We want to add a round robot vacuum cleaner that also damp-mops to our online shop. It's for flats with hard floors, short-pile rugs, pets and long hair. Plan on 100,000 a year. It has to get under furniture with 95 mm of room, stay within 380 mm across the body (soft bristles may stick out) and weigh no more than 3.5 kg empty. It should take a strip at least 140 mm wide, get at the dirt along skirting boards, do at least 0.25 m/s, pull 20 mbar of suction and clean for an hour per charge. It must cross 8 mm door strips, notice furniture it touches and never go down the stairs. I want room for 0.15 l of dust (0.1 kg) and 0.4 l of water, with no puddle where it parks.

Two things are fixed already. The dock gives 19 V on two sprung contacts 79 mm apart. The mop plate is a separate project: it hangs on two round seats with 11 mm holes, 106 mm apart, and carries a magnet so the robot can tell it's there.

Returns are what hurt us. The usual reasons are hair wound round moving parts, leaks, and things broken or shaken loose in the parcel. The carton will keep shocks to 50 g in a 0.8 m drop. Customers must be able to empty it, fill it and clear hair without tools. Somebody will also put a foot on it, so allow for 300 N on top. It's used indoors at 5 to 40 °C, and it has to pass IEC 60335 for household appliances, plus IEC 62133 and UN 38.3 for the battery.

# The design

**Loads that follow from the brief**

I allow 3.0 kg empty and 3.5 kg with water and dust, so 34 N on the floor. A 50 g shock turns a 210 g battery into 0.21 × 50 × 9.81 = 103 N. A 300 N foot right over one drive wheel puts all of it on that wheel. The drive needs enough force to make the tyres slip, and no more.

**Stacking everything into 85 mm**

The flat belly stands 10 mm off the floor. Behind the roller, four 18650 cells lie side by side in a pack 19.5 mm high, with the 39.5 mm dust bin above it and the lid on top at 85 mm. Stacked two by two under the bin, the cells would save floor area but take another 19 mm of its height. That halves its gross 0.22 l and misses the dust target.

The main board fills the front, the fan sits right of the battery, the pump lies above the battery, and the tank forms the rear. The body is 340 mm long and about 341 mm wide over the rubber buffer.

**Wheels that stay on the floor**

Rigid wheels lose grip as soon as the caster or belly rides on a strip. Each wheel therefore hangs on a 55 mm arm, pivoted behind its axle, with 24 mm of travel. A motor in line with the axle would start at the tyre's inner face, 112 mm from the centre line. With its encoder it is 38 mm long, so it would reach 74 mm, inside the roller's 80 mm half width. I put the motor on the arm's pivot instead, where its sleeve is also the pivot bearing.

The tension spring has 43.5 turns of 1 mm wire, 8 mm outside: 81,500 × 1⁴ / (8 × 7³ × 43.5) = 0.68 N/mm. Stretched 44 mm with the robot standing, it pulls 30 N. At a 23.8 mm lever against 55 mm, that presses each tyre down with 13 N.

At a friction of 0.6 the two tyres grip with 15.6 N. Driving forwards, though, pushes the arms up about their pivots, 41 mm above the floor. That leaves 13 × 55 / (55 + 0.6 × 41) = 9 N on each tyre, and 10.8 N of grip. The 370-size motor gives 5 mNm, and three spur stages give 50/12 × 52/12 × 46/12 = 69. At 73% efficiency that is 0.25 N m, or 6.8 N per tyre, so the tyres slip first. The first two stages alone would give 18 to 1 and about 2 N per tyre.

At the 0.55 N m limit the last pinion's teeth carry 0.55 / 0.0161 = 34 N. Over a 4.6 mm face that is 34 / (4.6 × 0.7 × 0.3) = 35 MPa. Damp PA6 yields at about 45 MPa at room temperature but at less when warm, so this peak isn't shown to hold at 40 °C. The warm strength must be looked up, and the current limit lowered if it falls short. The output runs in an 8 × 16 mm ball bearing and a plain bush.

A foot pushes the arms up. If the stop peg, 22 mm from the pivot, took that, it would see 300 × 55 / 22 = 750 N. Ribs in the shell meet the gearcase right over the axle instead and see 300 N.

**Strips and stairs**

The caster fork's underside rises forwards at 20° from 1.4 mm above the floor, where its roller takes over at 31°. The flat round the charging pads rises at 27° and the guard's front at 18°, so a strip meets ramps. The driving tyres leave 34 − 2 × 9 = 16 N to the caster and the tank's roller. With all of it, the caster needs 16 × tan(20° + 11°) = 9.6 N of push, less than the 10.8 N that the tyres then grip. A fork at 31°, with springs that press each tyre down with only 9.7 N, would need 9 to 19 N against 8 N of grip.

The nose drop sensor looks down 38 mm ahead of the trailing caster's contact. At 0.32 m/s, braking with the tyres' 15.6 N of grip takes 11.5 mm, plus 6.4 mm for a 20 ms delay. Two more sensors look down ahead of the wheels.

**Picking up dirt, and getting hair off again**

The mouth is 160 mm wide. A 41.4 mm roller with V-shaped bristle rows and rubber blades reaches 0.7 mm into the floor. A 365-size motor drives it through 9 to 1: 11,000 / 9 = 1,220 rpm and 0.06 N m. A motor inside the roller would need more than 27.7 mm of bore; the core has 20.

The guard comes off with two finger latches. The roller then tilts 8° and pulls off a 6 mm square. Its nylon core swells in damp air, so it has 0.9 mm of end play each way. Two side brushes reach 71 mm from their axes, about 40 mm past the rim. Each clicks over a rubber ring on its hexagonal shaft and pulls off by hand, as a screw there would put the hair behind it out of reach without a tool.

Air goes up a chimney, through a rubber duct and a flap into the bin, then through mesh, sponge and pleated filter to the fan. A vane turns it away from the filter first. A walled room leads the exhaust to vents in the right wall, away from the boards.

**Water only when it is wanted**

An open drip hole would keep running on the dock. Here a small pump presses air into the tank, and water leaves through a slit valve that opens at 20 mbar. A full tank's head is 57 mm, or 5.6 mbar, so the water's weight alone can't open it. A second valve closes the air inlet. The tank slides out rearwards on a finger latch.

Shut tight, the tank could still drip, as its air gains 14 mbar when it warms by 4 °C. A watertight membrane is therefore glued under the roof, over a 1 mm hole. At 250 ml a minute per cm² it passes 250 × 0.00785 = 2 ml of air a minute at 20 mbar. The pump has to give that on top of the 7 ml a minute that empty the tank in an hour.

**Feeling furniture**

The front half is a bumper with 4 mm of travel, guided sideways only at its nose, so that a glancing hit swings it 0.8° either way. A steel leaf returns it and two microswitches sense it. At 0.32 m/s the travel is used up in 12 ms, so ribs and the rubber buffer take the rest of the blow.

**Materials and tooling at 100,000 a year**

This volume pays for injection moulds for all the hard plastics, and for stamping the charging pads and leaf spring. Chassis, shell and battery door are PC-ABS V0, because they surround the pack and electronics. The bumper frame and gearcases are plain PC-ABS; the lid, trim and most inner parts are ABS. The tank is PC in two welded halves. Gears alternate acetal and PA6.

Most walls lean 0.55 to 0.7°, and 4° where steel shuts on steel. Long mouldings screwed together shrink unlike, so the screws of the rear trim and the bumper retainer stand in slots with 0.7 mm of play each way. Some lightly loaded inside corners have chamfers where radii would be kinder to the plastic.

**Wiring, assembly and service**

Each loom to the main board ends in a keyed plug at its edge. The wheel looms meet the arms near their pivots, so the swing hardly moves them. The button's and bumper sensors' looms have loops, to be plugged in before those assemblies close.

Charging pads, sensors, caster, brush motors and roller module go into the chassis first, then arms, fan, bin well, pump and board. The battery goes in from below. Shell, bumper, roller and brushes come last. To change the battery, slide out the tank, undo three screws and draw the door back 1.2 mm.

**Check against the brief**

The model still lacks the faster fan, the larger pack, the longer tank, the wheels' catch and the snap-in axles for the caster's and the tank's rollers asked for below. All hold up its release.

- Height 95 mm: met, 85 mm level and under 1 mm more if it leans back on the tank's roller. Width 380 mm: met, 341 mm.
- Mass 3.5 kg: not shown yet, as 3.0 kg is only an allowance. The parts' masses must be added up, with the larger pack.
- Strip 140 mm: met by the 160 mm mouth and the 144 mm rubber blades; the bristle tufts cover only 137 mm of it. Skirting boards: the side brushes reach them; pick-up to be tested.
- Speed 0.25 m/s: met at 14.4 V, 5,700 / 69 = 82 rpm on a 74 mm tyre gives 0.32 m/s. At the pack's lowest 12 V about 0.32 × 12 / 14.4 = 0.27 m/s remains, to be measured on a rug.
- Suction 20 mbar: missed. The impeller's blade tips run at 41 m/s, and 1.2 × 41² = 20 mbar is the ideal before any loss. It needs a faster fan.
- One hour: missed at full power. 14.4 × 3.4 = 49 Wh at 55 W lasts 53 minutes; an hour needs an average of 49 W. The pack needs four 21700 cells of 5 Ah, which make it 11 mm wider and 5 mm longer and may cost the bin height. Their 72 Wh leaves 17 W for the faster fan. With 30% more speed and 30% narrower blades it takes 30 × 1.3³ × 0.7 = 46 W instead of 30, for an ideal of 1.2 × 53² = 34 mbar; whether 20 mbar of that remain, and whether the charge still lasts the hour, is to be tested.
- Dust 0.15 l: there is about 0.18 l of room beside the filter, but the air passes through the same room. How much it holds before it chokes is to be tested.
- Water 0.4 l: missed slightly, about 0.38 l to the brim, because the latch recess takes 0.03 l. The tank's front wall must move 3 mm forwards, for 3 × 238 × 43 = 0.03 l more, and the fan, its outlet and the mop plate's Hall sensor give way.
- No puddle: to be tested. The valve opens at 20 mbar against a head of 5.6, which leaves 14 mbar for warming air. At that pressure the vent passes 1.4 ml a minute, as much as 0.4 l of air gains when it warms by 1 °C. A tank that warms faster, or has drops on its membrane, may still drip. If it does, it needs a second vent and a pump that feeds both.
- 8 mm strips: to be tested from a standstill, as 10.8 N of grip against at most 9.6 N of push on the caster leaves little over. That goes above all for most of the load on the caster, for most of it on the tank's steeper roller, and for the empty robot, when the springs leave those two only 3 N, or less if it comes out under 3.0 kg. The tank's roller meets a strip at 44°, so more than 10.8 / tan 44° = 11 N on it stops the robot. How the load splits must be worked out, and the ramps ahead of that roller brought lower if it gets more. Rugs are to be tested too, as the fork's edge runs only 1.4 mm above the floor.
- Furniture and stairs: sensed as above; to be tested on dark floors, and just after reversing, when the caster still leads and the nose sensor is only 20 mm ahead of its contact. Stopping from full speed takes 18 mm, which leaves only 2 mm. For the first 0.1 m, in which the caster swings round, the controller must therefore keep to 0.2 m/s, which takes 4.5 + 4 = 8.5 mm. Only the front half feels a touch, and no drop sensor looks down at the rear, so the controller must reverse only over floor that it has just crossed.
- Dock contacts 79 mm apart, with a charger on the main board for their 19 V, mop seats 106 mm apart with 11 mm holes, and a Hall sensor for the magnet: met.
- No tools for bin, tank, roller and side brushes: met. The drive wheels are held by screws, so hair behind them needs a screwdriver: missed there. They need a catch worked by hand, and room in their wells to slide off. The caster pulls out by hand, but its roller and the tank's turn on pressed-in axles. Hair wound on those isn't shown to come off without a tool; they need axles that snap in.
- 50 g shock: to be tested. Only magnets hold the lid, so the carton's insert presses on it. Only its rubber ring holds each side brush, which pulls with 0.0043 × 50 × 9.81 = 2.1 N.
- 300 N foot: to be tested. Over a wheel it bends the acetal axle with 300 × 7.1 / 50 = 43 MPa in the bearing, and with 300 × 4.6 / 30 = 46 MPa where its hexagon begins, before the notch there. Acetal yields at about 65 MPa, less when warm, so an axle that stays bent must become steel. In the middle of the robot it first loads the caster and the tank's roller, as the arms still have some travel left.
- Indoor use at 5 to 40 °C and the safety standards: to be tested, to IEC 60335 for the robot and to IEC 62133 and UN 38.3 for the larger pack. There is no separate emergency stop; the start key, a lifted wheel or a drop stops the drives.

design.py (build123d, millimetres) builds the pieces and their assembly, and ends with product, the parts list, where each made piece names the folder of its shop programs. Its other words: bodies: what moves as one, the first standing still; joins: how the copies of a body hold; joints: a tree, each at 0 in the pose drawn; after: joints that move first; flexible: thin and springy; stops: copies that meet at the end of a range; couples: gears, screws, belts and cables; rolls: how it runs on the floor; springs: their two ends; cables: drawn only; order: each copy with the way it comes from, and how far; show: about six seconds of the product at work; set: formed after fitting; along: threaded on before the wire is fixed; bends: pressed aside as the other moves; limbs: a latch, tab or flap that bends as part of its piece; yearly: how many are made in a year; spec: the ratings, loads, sizes and flows of such a product; turn: leaves its place by turning; drives: what moves each axis; tools: tool points with their payload. Part 1 of 5:

FILE: design.py
"""Round robot vacuum cleaner with a mop tank. +x is its rear, -y its left; it is drawn lifted, with the wheels at their lower stop."""
import collections
import functools
import math

from build123d import *


CUT, KEEP, ASIDE = Mode.SUBTRACT, Mode.INTERSECT, Mode.PRIVATE
SIDES = (-1, 1)  # left, right


def polar(r, angle, about=(0, 0)):
    return (about[0] + r * math.cos(math.radians(angle)), about[1] + r * math.sin(math.radians(angle)))


def pairs(*points):
    return [(x, side * y) for x, y in points for side in SIDES]


def slope(height, draft):
    return height * math.tan(math.radians(draft))


# ---------------------------------------------------------------- sizes; heights are those of the robot standing on the floor
SKIN, WALL, THIN = 3, 2.4, 2  # outer shells, inner walls, smaller mouldings
DRAFT, LEAST_DRAFT, SHUT_OFF, LEAD_IN = 0.7, 0.55, 4, 0.3  # the third is the draft where steel shuts on steel
ROOT, THIN_ROOT, RIB_ROOT = WALL / 2, 0.8, 0.6  # inside corners: between walls, in smaller mouldings, and at ribs and bosses; radii, or chamfers on lightly loaded curves
SLOT_PLAY = 0.7  # each way, where two long mouldings that shrink unlike are screwed together
PIN_D, PIN_SEAT = 2, 1.99  # steel pins, and the holes that they are pressed into
BACKLASH = 0.2  # of a pair of gears, in modules
BOSS, PILOT, CLEAR, WASHER = 5.8, 2.3, 3.2, (3.2, 9, 0.8)  # for 2.9 tapping screws; ISO 7093 washer
PC_PILOT = 2.5  # for a 2.9 tapping screw in polycarbonate
SMALL_BOSS, SMALL_PILOT, SMALL_CLEAR = 4.6, 1.75, 2.4  # for 2.2 tapping screws

# Body
HEIGHT, Z_CROWN, Z_DECK, Z_TRIM, Z_BAND, Z_SEAM, Z_RIM, Z_BELLY = 85, 84, 80, 72, 36.3, 24.7, 22, 10
R_BUFFER, R_FOOT, R_TRIM, R_TOP, R_NOSE, R_BELLY = 171.5, 168.5, 167.5, 157, 156.4, 132
Z_FLOOR, Z_CEILING, Z_SHOULDER = Z_BELLY + SKIN, Z_DECK - SKIN, Z_TRIM - WALL
SHOULDER_ROOT, TRIM_CHAMFER = 0.8, 0.8  # a chamfer where the deck's wall rises from the shoulder, and one on the trim that clears it
Z_APRON, APRON_END, WINDOW_Y, Z_WINDOW = 36.6, -12, 84.5, 58.4  # the shell's wall behind the bumper, and its window over the leaf spring
COVE = [(R_TRIM, Z_TRIM), (167.4, 75.6), (166.8, 76.2), ((162.6, 78.6), (160.9, 83.2)), (160.2, Z_CROWN), (R_TOP + 0.5, Z_CROWN)]
BUMPER_END, WALL_END, END_SLANT = -3, 7.7, 0.43  # x at the rim, and how the ends lean in plan
TOWERS, Z_TOWER, TOWER_BORE = pairs((-140, 47), (11, 159), (80, 136)), 58, 6.2
TRIM_SCREWS, TRIM_PEGS = pairs(polar(160.8, 53), polar(160.8, 80)), pairs(polar(160.8, 18))  # the first peg locates the trim; the second and the screws stand in slots
OVAL_X, OVAL_Z, OVAL_LENGTH, OVAL_HEIGHT, MEMBRANE = 96.5, 48.8, 21, 13, 0.9
OVAL_LEDGE, OVAL_SEAT = 0.7, 1.6  # width and depth of the ledge that takes a finger's push on the oval cover
VENT_X, VENT_HEIGHTS = (90.5, 105), range(30, 70, 5)  # in the right wall

# Top
Z_PLATE, Z_LID_PLATE = HEIGHT - SKIN, HEIGHT - WALL
HINGE_X, HINGE_R, HINGE_Y, LID_OPEN = 1, 2.4, 147, 95
Z_HINGE = HEIGHT - HINGE_R
HINGE_RIBS = ((82, 102.5), (107.5, 136.5))  # on the deck: they take the open lid's leverage off the pins
SPRUE_SEAT, Z_RIB_TOP = (-12, 0), Z_LID_PLATE - 0.3  # the shell's sprue is cut off on a pad under the top panel
PANEL_SCREWS, Z_PANEL_SEAT = pairs((-14, 66), (-112, 60)), 74.4
BUTTON, BUTTON_D, BUTTON_TRAVEL, BUTTON_FLOAT = (-32, 0), 18, 0.3, 0.3  # it rests on its switch, with room above and below for the tolerances
KEY_SCREWS, Z_KEY_BOARD, KEY_HEIGHT = pairs((BUTTON[0], 12)), 70, 4.3  # a PTS645 tactile switch
LID_GATE, GATE_ROOM = 10, 0.6  # width of the gate on the lid's nose, and the room that a gate's scar is given
MAGNET = (138, 0)  # holds the lid shut
NOTCH_Y, NOTCH_R, Z_NOTCH = 23, 149, 74.4  # the finger notch under the lid's rear edge

# Bumper
BUMPER_TRAVEL, R_BUMPER_INSIDE, R_SHELF, R_SKIRT = 4, 162.4, 158, 166.5
BUMPER_YAW, BUMPER_SWAY, NOSE_GUIDE_X = 0.8, 2.2, -161.4  # struck on a shoulder it swings about its nose guide, which goes back as far as its ends go aside
GUIDE_GAPS = {120: 3.2, 180: BUMPER_TRAVEL + 0.1, 240: 3.2}  # angle of each rib that stops it, and its gap to the skirt
Z_BUMPER, Z_GUIDE, Z_RETAINER = Z_SEAM - 0.3, 34, 17.8
RETAINER_SCREWS, Z_RETAINER_SEAT = pairs((-13, 162.8), (-116.5, 115.5)), 22.4
BUFFER_END, HOOK_X, GAP_WALL = -12, -41, (156.3, 158.3)
EYE_ANGLES, Z_EYE = (116, 148, 180, 212, 244), 55  # infrared modules behind the band
LEAF_T, LEAF_X, LEAF_Z, LEAF_WIDTH, LEAF_MIDDLE, LEAF_WING, LEAF_ANGLE, LEAF_BEND, LEAF_TAB = 0.4, -146.5, 41, 10, 16, 38, 8.3, 1.6, 13
LEAF_SCREWS, LEAF_TAB_END = pairs((-139.5, 8)), -135
BUMP_SWITCH, BUMP_RIB, SWITCH_EAR = (-130, 73), (-139.6, 58), 10

# Underside
DOOR_X, DOOR_Y, DOOR_TAB_Y, DOOR_SLIDE = (14.5, 111), 78.5, 53, 1.2
Z_DOOR = Z_BELLY + THIN
DOOR_SCREWS, DOOR_VENTS, DOOR_GROOVE = [*pairs((98, 68)), (101, 0)], pairs((45.5, 20), (45.5, 59)), (84, 106, -25)
PADS, PAD_LENGTH, PAD_WIDTH, PAD_T, PAD_BEND, PAD_TAB, PAD_RECESS = pairs((-123, 39.5)), 25, 9, 0.4, 1.2, 5.8, 0.8
PAD_FLAT, SILL_SLOPE = (-131.5, 57.5), 27  # front and half width of the flat round the pads; its edges slope so that it rides over a sill
CHEEK_RAMP_X, CHEEK_SLOPE, CHEEK_BLEND = -16, 22, 20  # the ramp that leads up to the cheek beside each wheel
LABEL_FIELD, GROOVE = (-109.6, 85), (1, 0.4)  # its front and half width; its seam's width and depth
CLIFF_R, CLIFF_ANGLES, CLIFF_EAR, Z_CLIFF = 148, (113, 180, 247), 15.2, 26
CLIFFS = [Pos(*polar(CLIFF_R, angle)) * Rot(0, 0, angle + (90 if angle <= 180 else -90)) for angle in CLIFF_ANGLES]
HALL_SENSORS, Z_HALL = [(-138, -30), (101, -25)], 21  # for the boundary tape and the mop plate
CASTER, CASTER_WELL, Z_CASTER_WELL, Z_CASTER_BOSS, CASTER_TRAIL, CASTER_D, CASTER_WIDTH = (-119, 0), 42, 24.2, 36.3, 9, 20, 16
Z_FORK, Z_FINGERS, Z_SOCKET_LIP = 21, 29.2, 35.3  # underside of the fork's bridge; root and lip of the fingers that hold the stem

# Side brushes
BRUSHES, Z_DISH, Z_BRUSH_EAR, BRUSH_EARS, BRUSH_MOTOR_Y = pairs((-90, 106)), 17, 26, ((-17, -9), (17, -9)), -14
BRUSH_TURNS, TUFT_ROOT, TUFT_DIP, TUFT_TIP = (45, 61), (13, 13), 36, (71, -18.5)  # turn of each brush; radius and height of a tuft's ends
BRUSH_DRIVES = [Pos(*at) * Rot(0, 0, 180 * (at[1] < 0)) for at in BRUSHES]

# Gears as (module, teeth), and the heights inside a gearcase
PINION, FIRST_WHEEL, FIRST_PINION, SECOND_WHEEL, SECOND_PINION, AXLE_WHEEL = (0.5, 12), (0.5, 50), (0.6, 12), (0.6, 52), (0.7, 12), (0.7, 46)
IDLER, ROLLER_WHEEL, SHIFT = (0.6, 40), (0.6, 26), 0.3
centres = lambda a, b: a[0] * (a[1] + b[1]) / 2
CASE_PLATE, CASE_FLANGE, CASE_ROOF, CASE_HEIGHT, CASE_WALL = 2, 3.6, 12.8, 14.4, 1.6
GEAR_LOW, GEAR_STEP, GEAR_HIGH = 2.5, 7.6, 11.7
PIN_FOOT, PIN_LENGTH, DRIVE_HEX = -0.4, 14, 6.6
BEARING_D, BEARING_BORE, BEARING_WIDTH = 16, 8, 5  # 688 ball bearing
# The standard faces of the 370 and the 365 motor, and the pad that each is screwed onto
Motor = collections.namedtuple("Motor", "d length shaft boss boss_height thread pitch screws seat")
WHEEL_MOTOR, ROLLER_MOTOR = Motor(24.4, 30.8, 2, 6.2, 1.5, 3, 0.5, pairs((0, 8.5)), 0), Motor(27.7, 32.6, 2.3, 10, 2.6, 2.5, 0.45, pairs((0, 8)), 0.8)

# Wheel arms; in an arm's own frame the pivot is the origin, the axle lies on -X and Z points outboard
PIVOT_X, PIVOT_Z, ARM_Y, ARM_DIP = 52.5, 41, 130.6, 28.5
FIRST_AXIS = -centres(PINION, FIRST_WHEEL)
SECOND_AXIS = FIRST_AXIS - centres(FIRST_PINION, SECOND_WHEEL)
AXLE = SECOND_AXIS - centres(SECOND_PINION, AXLE_WHEEL)
TYRE_D, TYRE_WIDTH, TYRE_GAP, LUGS, LUG_HEIGHT, RIM_D, RIM_KEYS, ARM_DISC = 74, 18, 0.6, 20, 2.2, 64.4, 10, 57.6
ARM_ENDS, SLEEVE_D, STUB_D, STOP_PEG, STOP_PEG_LENGTH = (39, 33), 28.2, 6, (-25, 0), 6
ARM_SCREWS = [(AXLE - 23.5, 0), *pairs(polar(26, 54, (AXLE, 0)), (10, 17.5))]
SPRING_ARM, SPRING_ANGLE, SPRING_LEVEL, WHEEL_SPRING_D = 24, 76, 7.7, 8
SPRING_PEG = polar(SPRING_ARM, SPRING_ANGLE)
ANCHOR, Z_ANCHOR_SEAT, Z_ANCHOR = (-40.5, ARM_Y + SPRING_LEVEL), 62.5, 68
Z_FRAME, FRAME_TOP, FRONT_WALL, INNER_WALL, OUTER_WALL = 27, 62, (-44.4, -42), (107, 109.4), (146.3, 148.7)
SADDLES = ((16, INNER_WALL), (5.3, OUTER_WALL))  # half lengths of the pivot's lower halves at their top
FRAME_SCREWS, FRAME_EAR, DROP_SWITCH, Z_DROP_SWITCH = [(-49, 118), (72, 102.5), (-4, 152.6), (42.5, 152.6)], 3.5, (18, 152.6), 21.5
WHEEL_LOOM, DROP_LOOM = (-31, 102.5, 55.5), (3, 152, 60)  # where forks on the frames hold them
WHEEL_OPENING = [(-37.5, 110), (42.5, 110), (42.5, 129.6), (50, 129.6), (50, 145.7), (-18, 145.7), (-18, 136.8), (-37.5, 136.8)]
ARM_SPARE = 2  # travel left when it stands on caster and tank roller, so that the springs set the tyres' load
ARM_REST = math.degrees(math.asin((PIVOT_Z - TYRE_D / 2 - ARM_SPARE) / -AXLE))  # dip at the upper stop
RAISED_AXLE = polar(AXLE, ARM_REST, (PIVOT_X, PIVOT_Z))  # (x, z)
TYRE_STRETCH, TYRE_ROOM = 0.7, 1.4  # the tyre grows by the first on its rim, and still has the second to its well's roof
DROP = TYRE_D / 2 - PIVOT_Z + polar(-AXLE, ARM_DIP)[1]

# Main roller; in its gearcase's frame the roller is the origin and the motor lies on +X
ROLLER_X, ROLLER_Z, ROLLER_D, CORE_D, CORE_END, CHEVRON = -21.5, 20, 41.4, 24, 73, 5  # its bristles reach 0.7 into the floor
CHAMBER_R, MOUTH_X, MOUTH_Y, SADDLE_D = 21.5, (-38, -3), 80, 16.2
HOUSING_END = MOUTH_Y + WALL
GUARD_X, GUARD_Y, GUARD_BARS, Z_GUARD, Z_LIP = (-50, 11.5), (-100, 83), (-48, -16, 16, 48), 5.2, 7.5
GUARD_LATCHES, GUARD_HOOKS, Z_LEDGE, LIP_SCREWS = pairs((GUARD_X[0], 36)), pairs((GUARD_X[1], 50)), 19, [(6.5, 0), *pairs((6.5, 69))]
LEDGE_EDGE, FINGER_DENT = -1.75, (-12.5, 8)  # from the guard's front edge; the dent's reach and half width
HOUSING_SCREWS = [(-56, 68), (-56, -18), (17, 70), (17, 14)]
IDLER_AXIS = centres(IDLER, ROLLER_WHEEL)
ROLLER_FIRST_AXIS = IDLER_AXIS + centres(FIRST_PINION, IDLER)
ROLLER_MOTOR_AXIS = ROLLER_FIRST_AXIS + centres(PINION, FIRST_WHEEL)
ROLLER_CASE_RISE, ROLLER_CASE_ENDS, ROLLER_CASE_SCREWS = 134, (25, 37), [(27, -19.5), (27, 19.5), (ROLLER_MOTOR_AXIS + 21.4, 0)]

# Air path
PORT_Z, PORT_WIDTH, PORT_HEIGHT, DUCT_FLANGE = 59, 52, 18, 2.5
CHIMNEY_X, CHIMNEY_Y, Z_CHIMNEY = (-17, 1.6), 31, 73
BIN_X, BIN_Y, BIN_Z, BIN_WALL, BIN_DRAFT = (5.4, 48.4), 77, (40, 79.5), 1.6, 1
BIN_MIDDLE, BIN_HINGE, KNUCKLE_R, KNUCKLE_HALF, BIN_PIN, BIN_LID_OPEN = sum(BIN_X) / 2, (-79.4, BIN_Z[1]), 2.2, 8, 30, 100
CATCH_HALF, Z_BIN_CATCH, KEY_RIB, KEY_POCKET = 8, 67, (9.1, 11.2), 84.5
WELL_SCREWS, Z_WELL_FOOT = [(30, -83.5), (45, 83.5)], 24
FILTER_X, FILTER_Y = (33.7, 44.1), (6, 70)
FAN, FAN_D, FAN_Z, FAN_INLET, FAN_SCREWS, Z_FAN_BOSS = (72, 38), 66, (21, 37), 28, [(62, 76), (98, 10)], 33
HOOD_X, HOOD_Y, HOOD_Z, EXHAUST_X, EXHAUST_Y = (52.4, 90), (7, 69), (39, 73), (85, 105), 83
EXHAUST_WALL, EXHAUST_SEAL = (79.8, 81.6), 2  # the wall that the fan's nozzle passes, and the gap that its foam collar fills

# Battery, pump and boards
POCKET_X, POCKET_Y, Z_POCKET = (24, 92.5), (-75.5, 0), 33
BATTERY, BATTERY_SIZE, BATTERY_LEAD = (sum(POCKET_X) / 2, sum(POCKET_Y) / 2), (67, 74, 19.5), (57, -66)
BATTERY_SOCKET = (8.5, 11.8, 6)  # JST VH, three poles
PUMP, PUMP_D, PUMP_LENGTH, PUMP_NOZZLE, STRAP_SCREW = (72, -46), 20, 42, 6, 14.5
Z_PUMP = Z_POCKET + WALL + PUMP_D / 2
BOARD_X, BOARD_Y, Z_BOARD, BOARD_T, BOARD_SCREWS = (-132, -71), 63, 38, 1.6, pairs((-127, 58), (-75, 58))
KEY_BOARD_X, KEY_BOARD_Y = (-54, -24), 17
SOCKET_REAR, SOCKET_FRONT, SOCKET_SIDE, Z_PLUG = BOARD_X[1] - 4, BOARD_X[0] + 4.5, BOARD_Y - 4.5, Z_BOARD + BOARD_T + 6
SOCKETS = {**{name: (SOCKET_REAR, y) for name, y in (("roller", -46), ("pump", -37), ("power", -26), ("battery", -13), ("cloth", -2), ("key", 9), ("fan", 43))},
           **{name: (SOCKET_FRONT, y) for name, y in (("left bump", -47), ("tape", -35), ("pads", -22), ("eyes", 0), ("nose cliff", 22), ("right bump", 47))},
           **{f"{hand} {name}": (x, side * SOCKET_SIDE) for hand, side in (("left", -1), ("right", 1)) for name, x in (("wheel", -88.5), ("drop", -100), ("brush", -107.5), ("cliff", -116))}}
POWER_ANGLE, POWER_R, Z_POWER, POWER_TIP, POWER_TRAVEL = -55, 143, 30, 20.6, 1.5
PEG_D, POWER_PEG, DROP_PEG, HALL_PEG = 1.8, (-7, 0), (8.2, 0), (0, -6)  # pegs that keep a unit from turning on its screw

# Water tank
BAY_WALL, TANK_WALL, TANK_X, TANK_Y, TONGUE_Y, Z_TANK, Z_TANK_SEAM = (107.4, 109.8), 1.8, 111.5, 124, 62.5, 68.4, 25.5
TANK_EARS, TANK_ROLLER, TANK_ROLLER_D, DRIP = pairs((105, 53)), (129, 8.7), 10, (121, -26)
FILLER, AIR_PORT, VALVE_HOLE = (128, 62), (3, 56), 6  # (x, y) and (y, z)
TANK_VENT, TANK_VENT_HOLE, VENT_PATCH = (128, -62), 1, (8, 0.3)  # a watertight membrane under the roof; the hole over it sets how much air it passes
AIR_PORT_X = TANK_X + slope(AIR_PORT[1] - Z_TANK_SEAM, DRAFT)
LATCH_X, LATCH_Y, Z_LATCH, LATCH_TRAVEL, LATCH_POST, Z_LATCH_WEB = 149, 22.6, 39, 3, (154, 0), 50
LATCH_RAIL, RAIL_DEPTH, RAIL_PLAY, Z_RAIL = (156, 158.6), 1.8, 0.2, 45.2


# ---------------------------------------------------------------- sketches and features
SEAM = 37  # where round faces close, clear of the planes that cut them


def outline(points, r=0):
    """A closed sketch. A point given as ((x, y), (x, y)) is reached by an arc through the first of the two."""
    here, edges = points[0], []
    for point in [*points[1:], points[0]]:
        if isinstance(point[0], tuple):
            edges.append(Edge.make_three_point_arc(here, *point))
            here = point[1]
        elif math.dist(here, point) > 1e-6:
            edges.append(Edge.make_line(here, point))
            here = point
    with BuildSketch() as sketch:
        add(Face(Wire(edges)))
        if r:
            fillet(sketch.vertices(), r)
    face = sketch.face()
    return face if face.normal_at().Z > 0 else -face


def rect(x0, x1, y0, y1, r=0):
    with BuildSketch() as sketch, Locations(((x0 + x1) / 2, (y0 + y1) / 2)):
        RectangleRounded(abs(x1 - x0), abs(y1 - y0), r) if r else Rectangle(abs(x1 - x0), abs(y1 - y0))
    return sketch.face()


def disc(d, at=(0, 0)):
    with BuildSketch() as sketch, Locations(Pos(*at) * Rot(0, 0, SEAM)):
        Circle(d / 2)
    return sketch.face()


def link(a, d_a, b, d_b=None):
    """Two circles and the tangents between them."""
    r, s = d_a / 2, (d_b or d_a) / 2
    way, open_by = math.degrees(math.atan2(b[1] - a[1], b[0] - a[0])), math.degrees(math.acos((r - s) / math.dist(a, b)))
    return outline([polar(r, way + open_by, a), (polar(r, way + 180, a), polar(r, way - open_by, a)), polar(s, way - open_by, b), (polar(s, way, b), polar(s, way + open_by, b))])


def slots(points, d, datum):
    """Short slots, d wide, that point at a datum."""
    ways = [math.degrees(math.atan2(datum[1] - y, datum[0] - x)) for x, y in points]
    return [link(polar(-SLOT_PLAY, way, at), d, polar(SLOT_PLAY, way, at)) for at, way in zip(points, ways)]


def hexagon(flats):
    return outline([polar(flats / math.sqrt(3), 60 * k) for k in range(6)])


def both(sketch):
    """A sketch and its mirror image on the other side of the robot."""
    twin = sketch.mirror(Plane.XZ)
    return [sketch, twin if twin.normal_at().Z > 0 else -twin]


def applied(solids, mode):
    if mode != ASIDE:
        add(solids, mode=mode)
    return solids


def pad(sketches, z0, z1, mode=Mode.ADD, draft=DRAFT, on=Plane.XY):
    """Extrudes sketches from z0 to z1 of a plane; they narrow by the draft on the way."""
    solids = []
    for face in sketches if isinstance(sketches, list) else [sketches]:
        solid = Solid.extrude(face, (0, 0, z1 - z0))
        if draft:
            walls = [f for f in solid.faces() if f.bounding_box().size.Z > abs(z1 - z0) / 2]
            solid = solid.draft(walls, Plane((0, 0, 0), z_dir=(0, 0, z1 - z0)), draft)
        solids.append(on.location * Pos(0, 0, z0) * solid)
    return applied(solids, mode)


def plate(sketches, z0, z1, mode=Mode.ADD, on=Plane.XY):
    """Extrudes sketches straight."""
    return pad(sketches, z0, z1, mode, 0, on)


def prism(sketches, z0, z1):
    """The room over sketches that overlap, as one solid."""
    first, *others = plate(sketches, z0, z1, ASIDE)
    return first.fuse(*others)


def bosses(points, d, z0, z1, mode=Mode.ADD, draft=DRAFT, on=Plane.XY):
    """Round bosses or pockets, d across at their narrow end z1."""
    root = d + 2 * abs(z1 - z0) * math.tan(math.radians(draft))
    return pad([disc(root, p) for p in points], z0, z1, mode, draft, on)


def holes(points, d, z0, z1, mode=CUT, on=Plane.XY):
    return plate([disc(d, p) for p in points], z0, z1, mode, on)


def posts(points, width, z0, z1):
    """Square posts, so wide at their narrow end z1."""
    return pad([Pos(*at) * rect(-width / 2, width / 2, -width / 2, width / 2) for at in points], z1, z0, ASIDE, -LEAST_DRAFT)


def pilots(points, d, z0, z1, mode=CUT, on=Plane.XY, draft=LEAST_DRAFT):
    """Cored screw holes, d across at half their depth, with a lead-in at their mouth z0."""
    way, lean = math.copysign(LEAD_IN, z1 - z0), slope(abs(z1 - z0), draft) / 2
    pin = spun([(0, z0), (d / 2 + lean + LEAD_IN, z0), (d / 2 + lean, z0 + way), (d / 2 - lean, z1), (0, z1)], ASIDE)[0]
    return applied([on.location * Pos(*p) * pin for p in points], mode)


def spun(profile, mode=Mode.ADD, start=SEAM, arc=360, at=(0, 0), on=Plane.XY):
    """Revolves a profile of (radius, height) about the plane's normal through at."""
    solid = Solid.revolve(Plane.XZ.location * outline(profile), arc, Axis.Z)
    return applied([on.location * Pos(*at) * Rot(0, 0, start) * solid], mode)


def shared(solids, room):
    """What lies of these solids inside the room."""
    return [s for solid in solids for s in (solid.intersect(room) or Compound([])).solids()]


def inside_corners(shape):
    """The sharp edges on a shape's hollow side."""
    sides = collections.defaultdict(list)
    for face in shape.faces():
        for edge in face.edges():
            sides[edge].append((face.normal_at(edge @ 0.5), edge % 0.5))
    return ShapeList(edge for edge, ((a, along), *others) in sides.items() for b, _ in others if a.cross(b).dot(along) < -0.75)


def rounded(solids, r):
    """Solids with a radius round their top face."""
    return [solid.fillet(r, solid.faces().sort_by(Axis.Z)[-1].edges()) for solid in solids]


def bevelled(solids, size):
    """Solids with a chamfer round their top face."""
    return [solid.chamfer(size, None, solid.faces().sort_by(Axis.Z)[-1].edges()) for solid in solids]


def rooted(solids, z, r, way=1, bevel=False):
    """Walls or ribs with a fillet or a chamfer where they rise from a floor (way 1) or hang from a ceiling (way -1) at the height z."""
    bed, raised = (plate(disc(400), z - 5 * way, z - sunk * way, ASIDE)[0] for sunk in (0.04, 0.02))
    joined = bed.fuse(*solids)
    feet = inside_corners(joined).filter_by_position(Axis.Z, z - 0.1, z + 0.1)
    return list((joined.chamfer(r, None, feet) if bevel else joined.fillet(r, feet)).cut(raised).solids())


def crossed(solids, r):
    """Walls or ribs as one solid, with fillets where they cross."""
    joined = solids[0].fuse(*solids[1:])
    return [joined.fillet(r, inside_corners(joined))]


def crosswise(sketches, y0, y1, mode=Mode.ADD):
    """Extrudes a side view, drawn in (x, z), from y0 to y1."""
    return plate(sketches, -y0, -y1, mode, Plane.XZ)


def lengthwise(sketches, x0, x1, mode=Mode.ADD, draft=0):
    """Extrudes an end view, drawn in (y, z), from x0 to x1."""
    return pad(sketches, x0, x1, mode, draft, Plane.YZ)


def gear(module, teeth, shift=0, turn=0):
    """Involute spur teeth of 20 degrees; the middle of one tooth stands at the angle turn."""
    pitch, pressure = module * teeth / 2, math.radians(20)
    base, tip, root = pitch * math.cos(pressure), pitch + module * (1 + shift), pitch - module * (1.25 - shift)
    involute = lambda r: math.tan(a := math.acos(min(base / r, 1))) - a
    thick = module * (math.pi / 2 + 2 * shift * math.tan(pressure)) - BACKLASH * module / 2
    half = lambda r: math.degrees(thick / (2 * pitch) + involute(pitch) - involute(r))
    waist, points = (root + tip) / 2, []
    for k in range(teeth):
        mid = turn + 360 * k / teeth
        points += [polar(root, mid - half(root)), (polar(waist, mid - half(waist)), polar(tip, mid - half(tip))), polar(tip, mid + half(tip)), (polar(waist, mid + half(waist)), polar(root, mid + half(root)))]
    return outline(points)


# ---------------------------------------------------------------- the skin that the shells are cut from
def wall_radius(z):
    return R_FOOT + (R_TRIM - R_FOOT) * (z - Z_SEAM) / (Z_TRIM - Z_SEAM)


def half_plan(x, way):
    """All that lies ahead of (way -1) or behind (way 1) a pair of slanted ends, which meet the rim at x."""
    inner, outer = (x + (148 - R_FOOT) * END_SLANT, 148), (x + (180 - R_FOOT) * END_SLANT, 180)
    return outline([inner, outer, (way * 200, 180), (way * 200, -180), (outer[0], -180), (inner[0], -148)])


def top_plan(inset=0):
    """The round top, drawn back at the nose to leave the bumper its travel."""
    r, shift = R_TOP - inset, BUMPER_TRAVEL + 0.2
    y = math.sqrt(r * r - shift * shift / 4)
    return outline([(shift / 2, y), ((shift - r, 0), (shift / 2, -y)), ((r, 0), (shift / 2, y))])


def panel_plan(inset=0):
    """The top panel, drawn back at the nose and the sides so that the bumper's rim can also swing."""
    side = BUMPER_SWAY - 0.1
    return disc(2 * (R_TOP - side - inset), (BUMPER_TRAVEL + 0.2 - side, 0))


def dish(inset, top):
    """The underside, flat in the middle and rising to the rim, or the room that lies inset within it."""
    return spun([(0, Z_BELLY + inset), (R_BELLY - 0.2 * inset, Z_BELLY + inset), (R_FOOT - 0.2 - inset, Z_RIM + 0.7 * inset), (R_FOOT - inset + slope(top - Z_SEAM, 4), top), (0, top)], ASIDE, start=92)[0]


@functools.cache
def belly(inset, top):
    """The chassis from below: the dish, a cheek beside each wheel and a flat under the charging pads, within the rim."""
    step = [(WALL_END + (r - R_FOOT) * END_SLANT + 1.1 * inset, r - inset) for r in (R_NOSE, R_FOOT)]
    (x0, y0), (x1, y1) = [(x, math.sqrt(r * r - x * x)) for x, r in step]
    rim = outline([(x0, y0), ((inset - R_NOSE, 0), (x0, -y0)), (x1, -y1), ((R_FOOT - inset, 0), (x1, y1))])
    with BuildPart() as body:
        add(dish(inset, top))
        cheeks = pad(both(outline([(-62, 112), (52, 112), (45, 159), (12, 166.8), (-62, 166.8)])), Z_RIM + 1.55 * inset, Z_BELLY + inset, ASIDE, 40)
        centre = (CHEEK_RAMP_X, Z_BELLY + CHEEK_BLEND)
        heel, bend, toe = (polar(CHEEK_BLEND - inset, 270 - angle, centre) for angle in (0, CHEEK_SLOPE / 2, CHEEK_SLOPE))
        add(shared(cheeks, crosswise(outline([heel, (bend, toe), polar(45, 180 - CHEEK_SLOPE, toe), (70, 40), (70, 0), (heel[0], 0)]), -180, 180, ASIDE)[0]))
        shift = inset * math.tan(math.radians(SILL_SLOPE / 2))
        pad(rect(PAD_FLAT[0] + shift, -95, shift - PAD_FLAT[1], PAD_FLAT[1] - shift, 4), Z_BELLY + inset, 20.5 + inset, draft=SILL_SLOPE - 90)
        pad(rim, top, Z_BELLY - 1, KEEP)
    return body.solid()


def bay():
    """The tank's room in the chassis: above the wings, between them for the tongue, and behind them."""
    wings = rect(BAY_WALL[1], 180, -TANK_Y - 0.8, TANK_Y + 0.8)
    edge = spun([(163.5, 15), (175, 15), (175, Z_RIM), (163.6, Z_RIM)], ASIDE)
    return [*pad(wings, 30, Z_RIM - 0.3, ASIDE), *pad(rect(DOOR_X[1] + 0.2, 180, -TONGUE_Y - 0.6, TONGUE_Y + 0.6), Z_RIM, Z_BELLY - 1, ASIDE), *shared(edge, pad(wings, 30, 14, ASIDE)[0])]


def door_plan(grow=0, slide=0):
    x0, x1, y = DOOR_X[0] - grow, DOOR_X[1] + grow + slide, DOOR_Y + grow
    return outline([(x0, -y), (x1 - 8, -y), (x1, 8 - y), (x1, y - 8), (x1 - 8, y), (x0, y)], 3)


def guard_plan(grow=0):
    return rect(GUARD_X[0] - grow, GUARD_X[1] + grow, GUARD_Y[0] - grow, GUARD_Y[1] + grow, 2 + grow)


def placed(location, *points):
    return [tuple((location * Pos(*p)).position)[:2] for p in points]


CLIFF_SCREWS = [placed(at, (CLIFF_EAR, 0))[0] for at in CLIFFS]
BRUSH_SCREWS = [p for at in BRUSH_DRIVES for p in placed(at, *BRUSH_EARS)]
BUMP_SCREWS = pairs((BUMP_SWITCH[0] + SWITCH_EAR, BUMP_SWITCH[1]))
STRAP_SCREWS = [(PUMP[0] + side * STRAP_SCREW, PUMP[1]) for side in SIDES]
POWER_SCREW = polar(POWER_R, POWER_ANGLE)
POWER_PLACE = Pos(*POWER_SCREW) * Rot(0, 0, POWER_ANGLE)
# Bosses of the chassis: places, height, and (boss, pilot, its depth)
DEEP, SHORT, SMALL = (BOSS, PILOT, 8.6), (BOSS, PILOT, 6.6), (SMALL_BOSS, SMALL_PILOT, 6.7)
CHASSIS_BOSSES = [(pairs(*FRAME_SCREWS), Z_FRAME, SHORT), (HOUSING_SCREWS, ROLLER_Z + 2, DEEP), (WELL_SCREWS, Z_WELL_FOOT, DEEP), (BRUSH_SCREWS, Z_BRUSH_EAR + 2, DEEP),
                  (BOARD_SCREWS, Z_BOARD, SMALL), (LEAF_SCREWS, Z_BOARD, SMALL), (BUMP_SCREWS, Z_BOARD, SMALL), (FAN_SCREWS, Z_FAN_BOSS, DEEP),
                  (CLIFF_SCREWS, Z_CLIFF, SMALL), (HALL_SENSORS[:1], Z_HALL, SMALL), ([POWER_SCREW], Z_POWER, SMALL), (pairs(DROP_SWITCH), Z_DROP_SWITCH, SMALL)]
REST = 3  # width of the posts that carry pegs and boards
CHASSIS_PEGS = [(pairs(BUMP_SWITCH), Z_BOARD), (pairs(*placed(Pos(*DROP_SWITCH), DROP_PEG)), Z_DROP_SWITCH), (placed(POWER_PLACE, POWER_PEG), Z_POWER), (placed(Pos(*HALL_PEG), *HALL_SENSORS), Z_HALL)]


def caster_socket():
    """The stem's bore, up to the lip that snaps into its groove."""
    return spun([(0, Z_CASTER_WELL), (2.4, Z_CASTER_WELL), (2.12, Z_CASTER_WELL + LEAD_IN), (2.02, Z_SOCKET_LIP - 0.7), (1.68, Z_SOCKET_LIP), (0, Z_SOCKET_LIP)], ASIDE, at=CASTER)


def finger_slits():
    """They part the socket's top into four fingers."""
    return pad([Pos(*CASTER) * Rot(0, 0, angle) * rect(-4, 4, -0.9, 0.9) for angle in (45, 135)], Z_CASTER_BOSS, Z_FINGERS, ASIDE, SHUT_OFF)


def brush_dishes():
    return [spun([(0, Z_BELLY - 1), (28.5, Z_BELLY - 1), (15, Z_DISH), (0, Z_DISH)], ASIDE, at=at)[0] for at in BRUSHES]


def field_seam():
    """Round the label field; it follows the belly and the brushes' dishes."""
    (x, y), (width, depth) = LABEL_FIELD, GROOVE
    field = lambda grow: plate(rect(x - grow, GUARD_X[0] + 8, -y - grow, y + grow, 4 + grow), Z_BELLY - 1, Z_DISH, ASIDE)[0]
    return field(width).cut(field(0), Pos(0, 0, depth) * belly(0, Z_SEAM).cut(*brush_dishes()), *plate(rect(GUARD_X[0] + 1, 0, -100, 100), 0, Z_SEAM, ASIDE)).solids()


def cliff_flares():
    """The bevel round each drop sensor's window."""
    rise = math.degrees(math.atan2(Z_RIM - Z_BELLY, R_FOOT - R_BELLY))
    flare = pad(rect(-7.6, 7.6, -14.4, 14.4, 4.2), -1, 2, ASIDE, 45)[0]
    return [Rot(0, 0, angle) * Pos(CLIFF_R, 0, Z_BELLY + slope(CLIFF_R - R_BELLY, rise)) * Rot(0, -rise, 0) * flare for angle in CLIFF_ANGLES]


def finger_dents(grow=0):
    reach, half = FINGER_DENT
    return [rect(x + reach - grow, x + 3, y - half - grow, y + half + grow, 2.5 + grow) for x, y in GUARD_LATCHES]


FLOOR_RISE = math.degrees(math.atan2(Z_RIM + 0.7 * SKIN - Z_FLOOR, R_FOOT - 0.2 - R_BELLY - 0.8 * SKIN))


def rim_fillet():
    """Where the nose's rim rises from the sloping floor."""
    radius, rise = R_NOSE - SKIN, FLOOR_RISE
    corner, half = (radius + 0.04, Z_FLOOR - 0.04 + slope(radius - R_BELLY + 0.2 * SKIN, rise)), (90 + rise) / 2
    centre, leg = polar(ROOT / math.sin(math.radians(half)), 90 + half, corner), slope(ROOT, 90 - half)
    toe = polar(leg, 180 + rise, corner)
    return spun([toe, (polar(ROOT, half - 90, centre), polar(leg, 90, corner)), polar(1, -90, corner), polar(1, 250, toe)], ASIDE, start=105, arc=150)


def exhaust_wall():
    """With the tank bay's wall it shuts off a room between the fan's nozzle and the vents. Chassis and shell each carry a part of its height."""
    (a, b), x, t = EXHAUST_WALL, EXHAUST_X[0] - EXHAUST_SEAL, EXHAUST_WALL[1] - EXHAUST_WALL[0]
    return [(BAY_WALL[0] + 1, a), (BAY_WALL[0] + 1, b), (x, b), (x, 116), (x + 4.8, 124), (x + 4.8, 143), (x + 4.8 - t, 143), (x + 4.8 - t, 124.5), (x - t, 116.5), (x - t, a)]


Z_EXHAUST_SPLIT = FAN_Z[1] + EXHAUST_SEAL


def saddle_wedge(half, low):
    """Between the leaning ends of a pivot's saddle, or of the wheel frame's notch that fits over it."""
    return pad(rect(PIVOT_X - half, PIVOT_X + half, -200, 200), PIVOT_Z, low, ASIDE, -SHUT_OFF)[0]


def wheel_openings():
    return pad(both(outline(WHEEL_OPENING, 1.5)), Z_BELLY - 1, Z_SEAM - 1, ASIDE)


def chassis_hollows():
    """What is open from below: screw towers, caster well, brush dishes, sensor windows, wheel and roller openings, finger dents, door recess and battery pocket."""
    low = Z_BELLY - 1
    return [*bosses(TOWERS, TOWER_BORE, low, Z_TOWER - WALL, ASIDE, LEAST_DRAFT),
            *bevelled(bosses([CASTER], CASTER_WELL, low, Z_CASTER_WELL, ASIDE), ROOT),
            *brush_dishes(), *cliff_flares(),
            *pad([at * rect(-11.5, 11.5, -4.5, 4.5, 1.2) for at in CLIFFS], low, Z_CLIFF, ASIDE),
            *wheel_openings(),
            *pad(guard_plan(0.45), low, ROLLER_Z, ASIDE),
            *pad(finger_dents(), low, Z_LEDGE - 2.2, ASIDE),
            *pad([rect(x + LEDGE_EDGE - 0.1, x + 1, y - 5.6, y + 5.6) for x, y in GUARD_LATCHES], low, Z_LEDGE, ASIDE),
            *plate(door_plan(0.3, DOOR_SLIDE), low, Z_DOOR + 0.2, ASIDE),
            *plate([link(at, 8, (at[0] + DOOR_SLIDE, at[1])) for at in DOOR_SCREWS], Z_DOOR, Z_DOOR + 1.6, ASIDE),
            *plate(rect(DOOR_GROOVE[0] - 2, DOOR_X[1] + 1, DOOR_GROOVE[2] - 6.5, DOOR_GROOVE[2] + 6.5, 2), Z_DOOR, Z_DOOR + 1.4, ASIDE),
            *rounded(pad(rect(*POCKET_X, *POCKET_Y, 2), Z_DOOR, Z_POCKET, ASIDE), ROOT)]


def battery_socket(grow=0):
    x, y = (size / 2 + grow for size in BATTERY_SOCKET[:2])
    return rect(-x, x, -y, y, grow)


def port_hole():
    """Takes the seal through which the pump feeds the tank."""
    return lengthwise(disc(9, AIR_PORT), BAY_WALL[0] - 1, 190, ASIDE)

@functools.cache
def make_chassis():
    root = Z_BELLY + 1
    with BuildPart() as part:
        add(belly(0, Z_SEAM))
        add(belly(SKIN, Z_SEAM + 2), mode=CUT)
        # walls round the hollows, screw bosses and saddles stand on the floor and end inside it
        wells = [*pad(both(outline([(PIVOT_X, INNER_WALL[0]), (PIVOT_X, INNER_WALL[1]), (FRONT_WALL[1], INNER_WALL[1]), (FRONT_WALL[1], 141), (FRONT_WALL[0], 141), (FRONT_WALL[0], INNER_WALL[0])])), root, Z_FRAME - 0.2, ASIDE),
                 *pad(both(rect(-26, PIVOT_X, *OUTER_WALL)), root, Z_FRAME, ASIDE)]
        saddles = [saddle for half, (y0, y1) in SADDLES for saddle in shared(pad(both(rect(0, 100, y0 - 0.2, y1 + 0.2)), root, PIVOT_Z, ASIDE, LEAST_DRAFT), saddle_wedge(half, root))]
        bay_wall = pad(rect(*BAY_WALL, -TANK_Y + 1.5, TANK_Y - 1.5), root, Z_TANK, ASIDE, LEAST_DRAFT)
        exhaust = shared(rooted(pad(outline(exhaust_wall()), root, Z_EXHAUST_SPLIT - 0.2, ASIDE, LEAST_DRAFT), Z_FLOOR, THIN_ROOT), pad(disc(2 * (R_FOOT - SKIN - 0.2)), root, Z_EXHAUST_SPLIT, ASIDE, 1.5)[0])
        standing = [*bosses(TOWERS, TOWER_BORE + 3.2, root, Z_TOWER, ASIDE, LEAST_DRAFT),
                    *bosses([CASTER], CASTER_WELL + 2 * WALL, root, Z_CASTER_WELL + WALL, ASIDE), *bosses([CASTER], CASTER_WELL + 2 * WALL, Z_FLOOR - 0.5, Z_FLOOR + ROOT, ASIDE, 45),
                    *(spun([(0, root), (29.5, root), (15.7, Z_DISH + WALL), (0, Z_DISH + WALL)], ASIDE, at=at)[0] for at in BRUSHES),
                    *pad([at * rect(-13.3, 13.3, -6.7, 6.7, 2) for at in CLIFFS], root, Z_CLIFF, ASIDE),
                    *(boss for points, top, (d, *_) in CHASSIS_BOSSES for boss in bosses(points, d, root, top, ASIDE, LEAST_DRAFT)),
                    *(post for points, top in CHASSIS_PEGS for post in posts(points, REST, root, top) + holes(points, PEG_D, top, top + 1.4, ASIDE)),
                    *rooted(wells, Z_FLOOR, ROOT), *rooted(saddles, Z_FLOOR, ROOT), *bay_wall, *exhaust,
                    *pad(both(rect(BAY_WALL[1] - 1, 148, TONGUE_Y + 1, TONGUE_Y + 2.8)), root, Z_RIM - 0.3, ASIDE),
                    *pad([web for x, y in FRAME_SCREWS[2:] for web in both(rect(x - 2, x + 2, OUTER_WALL[1] - 1, y))], root, Z_FRAME - 0.2, ASIDE),
                    *pad([link(at, 7, polar(R_NOSE - 2.4, math.degrees(math.atan2(at[1], at[0]))), 3.6) for at in TOWERS[:2]], root, Z_GUIDE - 0.5, ASIDE)]
        reach = belly(SKIN / 2, Z_SEAM + 2).fuse(*plate(disc(2 * R_FOOT), Z_SEAM + 1, Z_TRIM, ASIDE))
        add(shared(standing, reach))
        door_floor = Z_DOOR + 0.2 + WALL
        pocket = rounded(pad(rect(POCKET_X[0] - WALL, POCKET_X[1] + WALL, POCKET_Y[0] - WALL, POCKET_Y[1] + WALL, 4), Z_FLOOR + 1, Z_POCKET + WALL, ASIDE), SKIN)
        ribs = pad([rect(-112 if abs(y) > 25 else -98.5, -64, y - 1, y + 1) for y in (-72, -52, -32, -12, 12, 32, 52, 72)] + [rect(x - 1, x + 1, -74, 74) for x in (-86, -64)], root, Z_BOARD - 6, ASIDE, LEAST_DRAFT)
        collar = pad(guard_plan(2.6), root, ROLLER_Z, ASIDE)  # round the roller
        add([*rooted(collar, Z_FLOOR, ROOT, bevel=True),
             *plate(door_plan(2.8, DOOR_SLIDE + 1), Z_DOOR, door_floor, ASIDE),  # floor over the door
             *shared(rooted(collar + pocket + bay_wall, door_floor, ROOT, bevel=True), plate(door_plan(2.6, DOOR_SLIDE + 1), Z_FLOOR, Z_TANK, ASIDE)[0]),
             *plate([link(at, 11, (at[0] + DOOR_SLIDE, at[1])) for at in DOOR_SCREWS], Z_FLOOR, Z_DOOR + 3.4, ASIDE),
             *bosses(DOOR_SCREWS, SMALL_BOSS, Z_FLOOR, 20.4, ASIDE), *bosses(HALL_SENSORS[1:], SMALL_BOSS, Z_FLOOR, Z_HALL, ASIDE),
             *bosses([CASTER], 9, Z_CASTER_WELL + 1, Z_FINGERS, ASIDE), *bosses([CASTER], 6.2, Z_FINGERS, Z_CASTER_BOSS, ASIDE),
             *pad(finger_dents(2.2), root, Z_LEDGE, ASIDE),  # ledges for the guard's latches
             *bosses(STRAP_SCREWS, BOSS, Z_POCKET + 1, Z_PUMP, ASIDE),
             *posts([(SOCKET_REAR, 26)], REST, root, Z_BOARD),  # rest under the board
             *pad([rect(28, 44, y - 0.7, y + 0.7) for y in (-55, -15)], Z_POCKET + 1, BIN_Z[0] - THIN, ASIDE),  # rests under the well
             *pad([rect(PUMP[0] - 6, PUMP[0] + 6, PUMP[1] + side * (PUMP_LENGTH / 2 + 0.1), PUMP[1] + side * (PUMP_LENGTH / 2 + 1.7)) for side in SIDES], Z_POCKET + 1, Z_PUMP - 5, ASIDE),  # the pump's end stops
             *rooted(ribs, Z_FLOOR, RIB_ROOT), *crossed(ribs, THIN_ROOT)])  # floor ribs
        # the nose's rim, the ribs that guide and stop the bumper, the walls that close the gap behind it, and the lips that locate the shell
        guides = [Rot(0, 0, angle) * rect(R_NOSE - 1, R_SKIRT - gap, -1, 1) for angle, gap in GUIDE_GAPS.items()]
        lip = [(R_FOOT - SKIN + r, z) for r, z in ((-1.6, Z_RIM + 0.5), (0.3, Z_RIM + 0.5), (0.3, Z_SEAM), (-0.25, Z_SEAM), (-0.45, Z_SEAM + 2), (-1.4, Z_SEAM + 2))]
        add([*spun([(R_NOSE - SKIN + 0.3, Z_SEAM), (R_NOSE - 0.25, Z_SEAM), (R_NOSE - 0.36, Z_GUIDE), (R_NOSE - SKIN + 0.41, Z_GUIDE)], ASIDE, start=96, arc=168),
             *pad(guides + both(rect(HOOK_X - 2.2, HOOK_X, 149.5, 157.7)), Z_SEAM, Z_GUIDE, ASIDE),
             *pad(both(rect(-5.5, 8, *GAP_WALL)), Z_SEAM, Z_SHOULDER - 0.2, ASIDE, LEAST_DRAFT),
             *rim_fillet(), *spun(lip, ASIDE, start=50, arc=35), *spun(lip, ASIDE, start=-85, arc=35)])
        add(chassis_hollows(), mode=CUT)
        add(bay(), mode=CUT)
        add([*(seat for side in SIDES for d, y0, y1 in ((SLEEVE_D, 105, 111), (STUB_D, 145.8, 150)) for seat in crosswise(disc(d + 0.3, (PIVOT_X, PIVOT_Z)), side * y0, side * y1, ASIDE)),  # lower halves of the arms' pivots
             *port_hole(),
             *pad([rect(x - 4, x + 1, y - 6, y + 6) for x, y in GUARD_LATCHES], ROLLER_Z + 1, Z_LEDGE, ASIDE),
             *pad(rect(EXHAUST_X[0] - EXHAUST_SEAL - 0.05, BAY_WALL[0] + 0.2, EXHAUST_WALL[0] - 1, EXHAUST_WALL[1] + 1), Z_EXHAUST_SPLIT, FAN_Z[0] - EXHAUST_SEAL, ASIDE, LEAST_DRAFT),  # for the fan's nozzle
             *spun([(0, Z_SOCKET_LIP), (1.68, Z_SOCKET_LIP), (1.7, Z_SOCKET_LIP + 0.3), (2.1, Z_CASTER_BOSS), (0, Z_CASTER_BOSS)], ASIDE, at=CASTER),  # its ramp lets the caster be pulled out
             *finger_slits(),
             *plate([rect(x - 7, x + 7, y - 16, y + 16, 1.5) for x, y in PADS], Z_BELLY, Z_BELLY + PAD_RECESS, ASIDE),
             *plate([rect(DOOR_X[0] + 2.2, DOOR_X[0] + 6.8, y - 6.3, y + 6.3) for y in (-DOOR_TAB_Y, DOOR_TAB_Y)], Z_DOOR, Z_FLOOR + 3, ASIDE),  # slots for the door's tabs
             *field_seam()], mode=CUT)
        add([*plate([rect(x - PAD_TAB / 2 - 0.1, x + PAD_TAB / 2 + 0.1, y + side * 11, y + side * 12.7) for x, y in PADS for side in SIDES], Z_BELLY, Z_FLOOR + 1, ASIDE),
             *holes(TOWERS, CLEAR, Z_TOWER - WALL - 1, Z_TOWER, ASIDE),
             *holes(BRUSHES, 9, Z_DISH - 1, Z_DISH + WALL, ASIDE),
             *plate(Pos(*BATTERY_LEAD) * battery_socket(1), Z_POCKET - 1, Z_POCKET + WALL, ASIDE),
             *caster_socket(),
             *(hole for points, top, (_, d, depth) in CHASSIS_BOSSES for hole in pilots(points, d, top, top - depth, ASIDE, draft=0)),
             *pilots(STRAP_SCREWS, PILOT, Z_PUMP, Z_PUMP - 8.5, ASIDE, draft=0), *pilots(HALL_SENSORS[1:], SMALL_PILOT, Z_HALL, Z_HALL - 6, ASIDE, draft=0),
             *pilots(DOOR_SCREWS, SMALL_PILOT, Z_DOOR + 1.6, 19.4, ASIDE, draft=0)], mode=CUT)
        wall_feet = inside_corners(part.part).filter_by_position(Axis.X, BAY_WALL[0] - 1, BAY_WALL[0] + 1)  # of the bay's wall, on the slope
        chamfer(wall_feet.filter_by(lambda edge: edge.length > 30 and abs((edge @ 0.5).Y) > DOOR_Y and (edge @ 0.5).Z < Z_RIM), ROOT)
    return part.part


def make_battery_door():
    x0, x1, y = DOOR_GROOVE
    with BuildPart() as part:
        plate(door_plan(), Z_BELLY, Z_DOOR)
        holes(DOOR_SCREWS, 7.4, Z_DOOR, Z_DOOR + 1.6, Mode.ADD)
        plate(link((POCKET_X[1] + 7, y), 11, (x1 - 1, y)), Z_DOOR, Z_DOOR + 1)
        for side in SIDES:  # tabs that hook over the chassis' floor
            x, top = DOOR_X[0] + 2.4, Z_DOOR + 0.3 + WALL
            crosswise(outline([(x, Z_DOOR), (x + 2, Z_DOOR), (x + 1.9, top + 1.5), (x - DOOR_SLIDE, top + 1.5), (x - DOOR_SLIDE, top), (x, top)]), side * DOOR_TAB_Y - 6, side * DOOR_TAB_Y + 6)
        add(door_notches(), mode=CUT)
        plate(link((x0 + 4, y), 8, (x1 - 1, y)), Z_BELLY, Z_BELLY + 0.9, CUT)  # run-in for the mop plate's key
        holes(DOOR_SCREWS, 5, Z_BELLY, Z_DOOR)
        holes(DOOR_SCREWS, SMALL_CLEAR, Z_DOOR, Z_DOOR + 1.6)
        holes(DOOR_VENTS, 2.4, Z_BELLY, Z_DOOR)
        plate([link(at, 18.8, (at[0] + 10, at[1])) for at in TANK_EARS], Z_BELLY, Z_DOOR, CUT)
    return part.part


def door_notches():
    return plate(both(rect(DOOR_X[0] - 1, DOOR_X[0] + 2.4, DOOR_TAB_Y - 6.5, DOOR_TAB_Y + 6.5)), Z_BELLY - 1, Z_DOOR + 0.3 + WALL, ASIDE)


PAD_FOLD, PAD_LAP = 0.8, 3.3  # inner radius of the fold over the floor, and the tab's length beyond it
PAD_FOLD_AT = (PAD_LENGTH / 2 - PAD_T - PAD_FOLD, Z_FLOOR - PAD_FOLD)
Z_PAD_TAB = PAD_FOLD_AT[1] + math.pi / 2 * (PAD_FOLD + PAD_T / 2) + PAD_LAP  # a tab's tip before it is folded


def make_charging_pad(folded=True):
    """Its two tabs pass straight through the floor, and are then folded flat onto it."""
    low, end, outer, (y, z) = Z_BELLY + PAD_RECESS - PAD_T, PAD_LENGTH / 2, PAD_BEND + PAD_T, PAD_FOLD_AT
    heel = (end - outer, low + outer)
    fold = [(end, z), (polar(PAD_FOLD + PAD_T, 45, (y, z)), (y, Z_FLOOR + PAD_T)), (y - PAD_LAP, Z_FLOOR + PAD_T), (y - PAD_LAP, Z_FLOOR), (y, Z_FLOOR), (polar(PAD_FOLD, 45, (y, z)), (end - PAD_T, z))]
    tab = fold if folded else [(end, Z_PAD_TAB), (end - PAD_T, Z_PAD_TAB)]
    with BuildPart() as part:
        plate(rect(-PAD_WIDTH / 2, PAD_WIDTH / 2, outer + 0.5 - end, end - outer - 0.5, 0.5), low, low + PAD_T)
        lengthwise(outline([(0, low), (heel[0], low), (polar(outer, -45, heel), (end, heel[1])), *tab, (end - PAD_T, heel[1]), (polar(PAD_BEND, -45, heel), (heel[0], low + PAD_T)), (0, low + PAD_T)]), -PAD_TAB / 2, PAD_TAB / 2)
        mirror(about=Plane.XZ)
    return part.part


# ---------------------------------------------------------------- upper shell and top
def shell_room():
    wall = spun([(0, Z_SEAM - 1), (wall_radius(Z_SEAM - 1) - SKIN, Z_SEAM - 1), (wall_radius(Z_SHOULDER) - SKIN, Z_SHOULDER), (0, Z_SHOULDER)], ASIDE, start=180)
    behind_apron = pad(rect(APRON_END, 200, -200, 200), Z_SEAM - 2, Z_TRIM, ASIDE)[0]
    return [*shared(bevelled(wall, ROOT), behind_apron), *bevelled(pad(top_plan(SKIN - 0.5), Z_APRON - 1, Z_CEILING, ASIDE), ROOT), *pad(rect(-180, -110, -WINDOW_Y, WINDOW_Y), Z_APRON - 1, Z_WINDOW, ASIDE, SHUT_OFF)]


def tank_window():
    """In the rear wall; its sides open to the rear, the way its slide draws."""
    y = TANK_Y + 0.9
    return pad(outline([(100, -y), (190, -y - slope(90, DRAFT)), (190, y + slope(90, DRAFT)), (100, y)]), Z_SEAM - 1, Z_TANK + 0.3, ASIDE)


def oval(grow=0):
    reach = (OVAL_LENGTH - OVAL_HEIGHT) / 2
    return link((OVAL_X - reach, OVAL_Z), OVAL_HEIGHT + 2 * grow, (OVAL_X + reach, OVAL_Z))


def oval_hole(grow=0):
    return pad(oval(0.6 + grow), 190, 120, ASIDE, on=Plane.XZ)


def oval_seat():
    """The oval hole with its ledge."""
    return [oval_hole(-OVAL_LEDGE)[0].fuse(oval_hole()[0].cut(*wall_layer(30, OVAL_SEAT)))]


def vent_slots():
    vents = [link((VENT_X[0], z), 3.6, (VENT_X[1], z)) for z in VENT_HEIGHTS]
    return [a.fuse(b) for a, b in zip(pad(vents, -146, -123, ASIDE, on=Plane.XZ), plate(vents, -190, -146, ASIDE, Plane.XZ))]


def finger_notch(grow=0):
    """The hollow in trim and deck, in which a fingertip gets under the lid's edge."""
    low, top, r, y = Z_NOTCH - grow, HEIGHT + 1, NOTCH_R - grow, NOTCH_Y + grow
    floor = spun([(r - 1.5, top), (r, low), (160, low), (R_TRIM + 1, low + 2), (R_TRIM + 1, top)], ASIDE, start=-20, arc=40)
    return shared(floor, lengthwise(outline([(-y - 2, top), (6 - y, low - 1), (y - 6, low - 1), (y + 2, top)]), 130, 180, ASIDE)[0])


def hook_notch():
    """Takes the hooks of the tank's latch."""
    return plate(rect(152, 161.25, -9, 9), Z_SHOULDER - 1, Z_TRIM, ASIDE)


def tyre_roofs():
    return [crosswise(disc(TYRE_D + 2 * (TYRE_STRETCH + TYRE_ROOM), RAISED_AXLE), side * (INNER_WALL[1] + 1), side * (ARM_Y + 0.1), ASIDE)[0] for side in SIDES]


def panel_seats():
    return bosses(PANEL_SCREWS, SMALL_BOSS + 1, Z_DECK, Z_PANEL_SEAT, ASIDE)


def trim_seats():
    return plate(slots(TRIM_SCREWS, 4.6, TRIM_PEGS[0]), Z_SHOULDER - ROOT, Z_SHOULDER + 0.4, ASIDE)


def inside_skin():
    return spun([(0, Z_SEAM), (R_TRIM - 1, Z_SEAM), (R_TRIM - 1, Z_TRIM - 1), (R_TOP - 1, Z_TRIM - 1), (R_TOP - 1, Z_DECK), (0, Z_DECK)], ASIDE, start=180)[0]


def exhaust_room():
    """Where the shell's part of the exhaust wall may stand: ahead of the tank bay's wall."""
    return shared([inside_skin()], pad(rect(0, BAY_WALL[0] + 0.35, 0, 180), Z_DECK, Z_SEAM, ASIDE, LEAST_DRAFT)[0])[0]
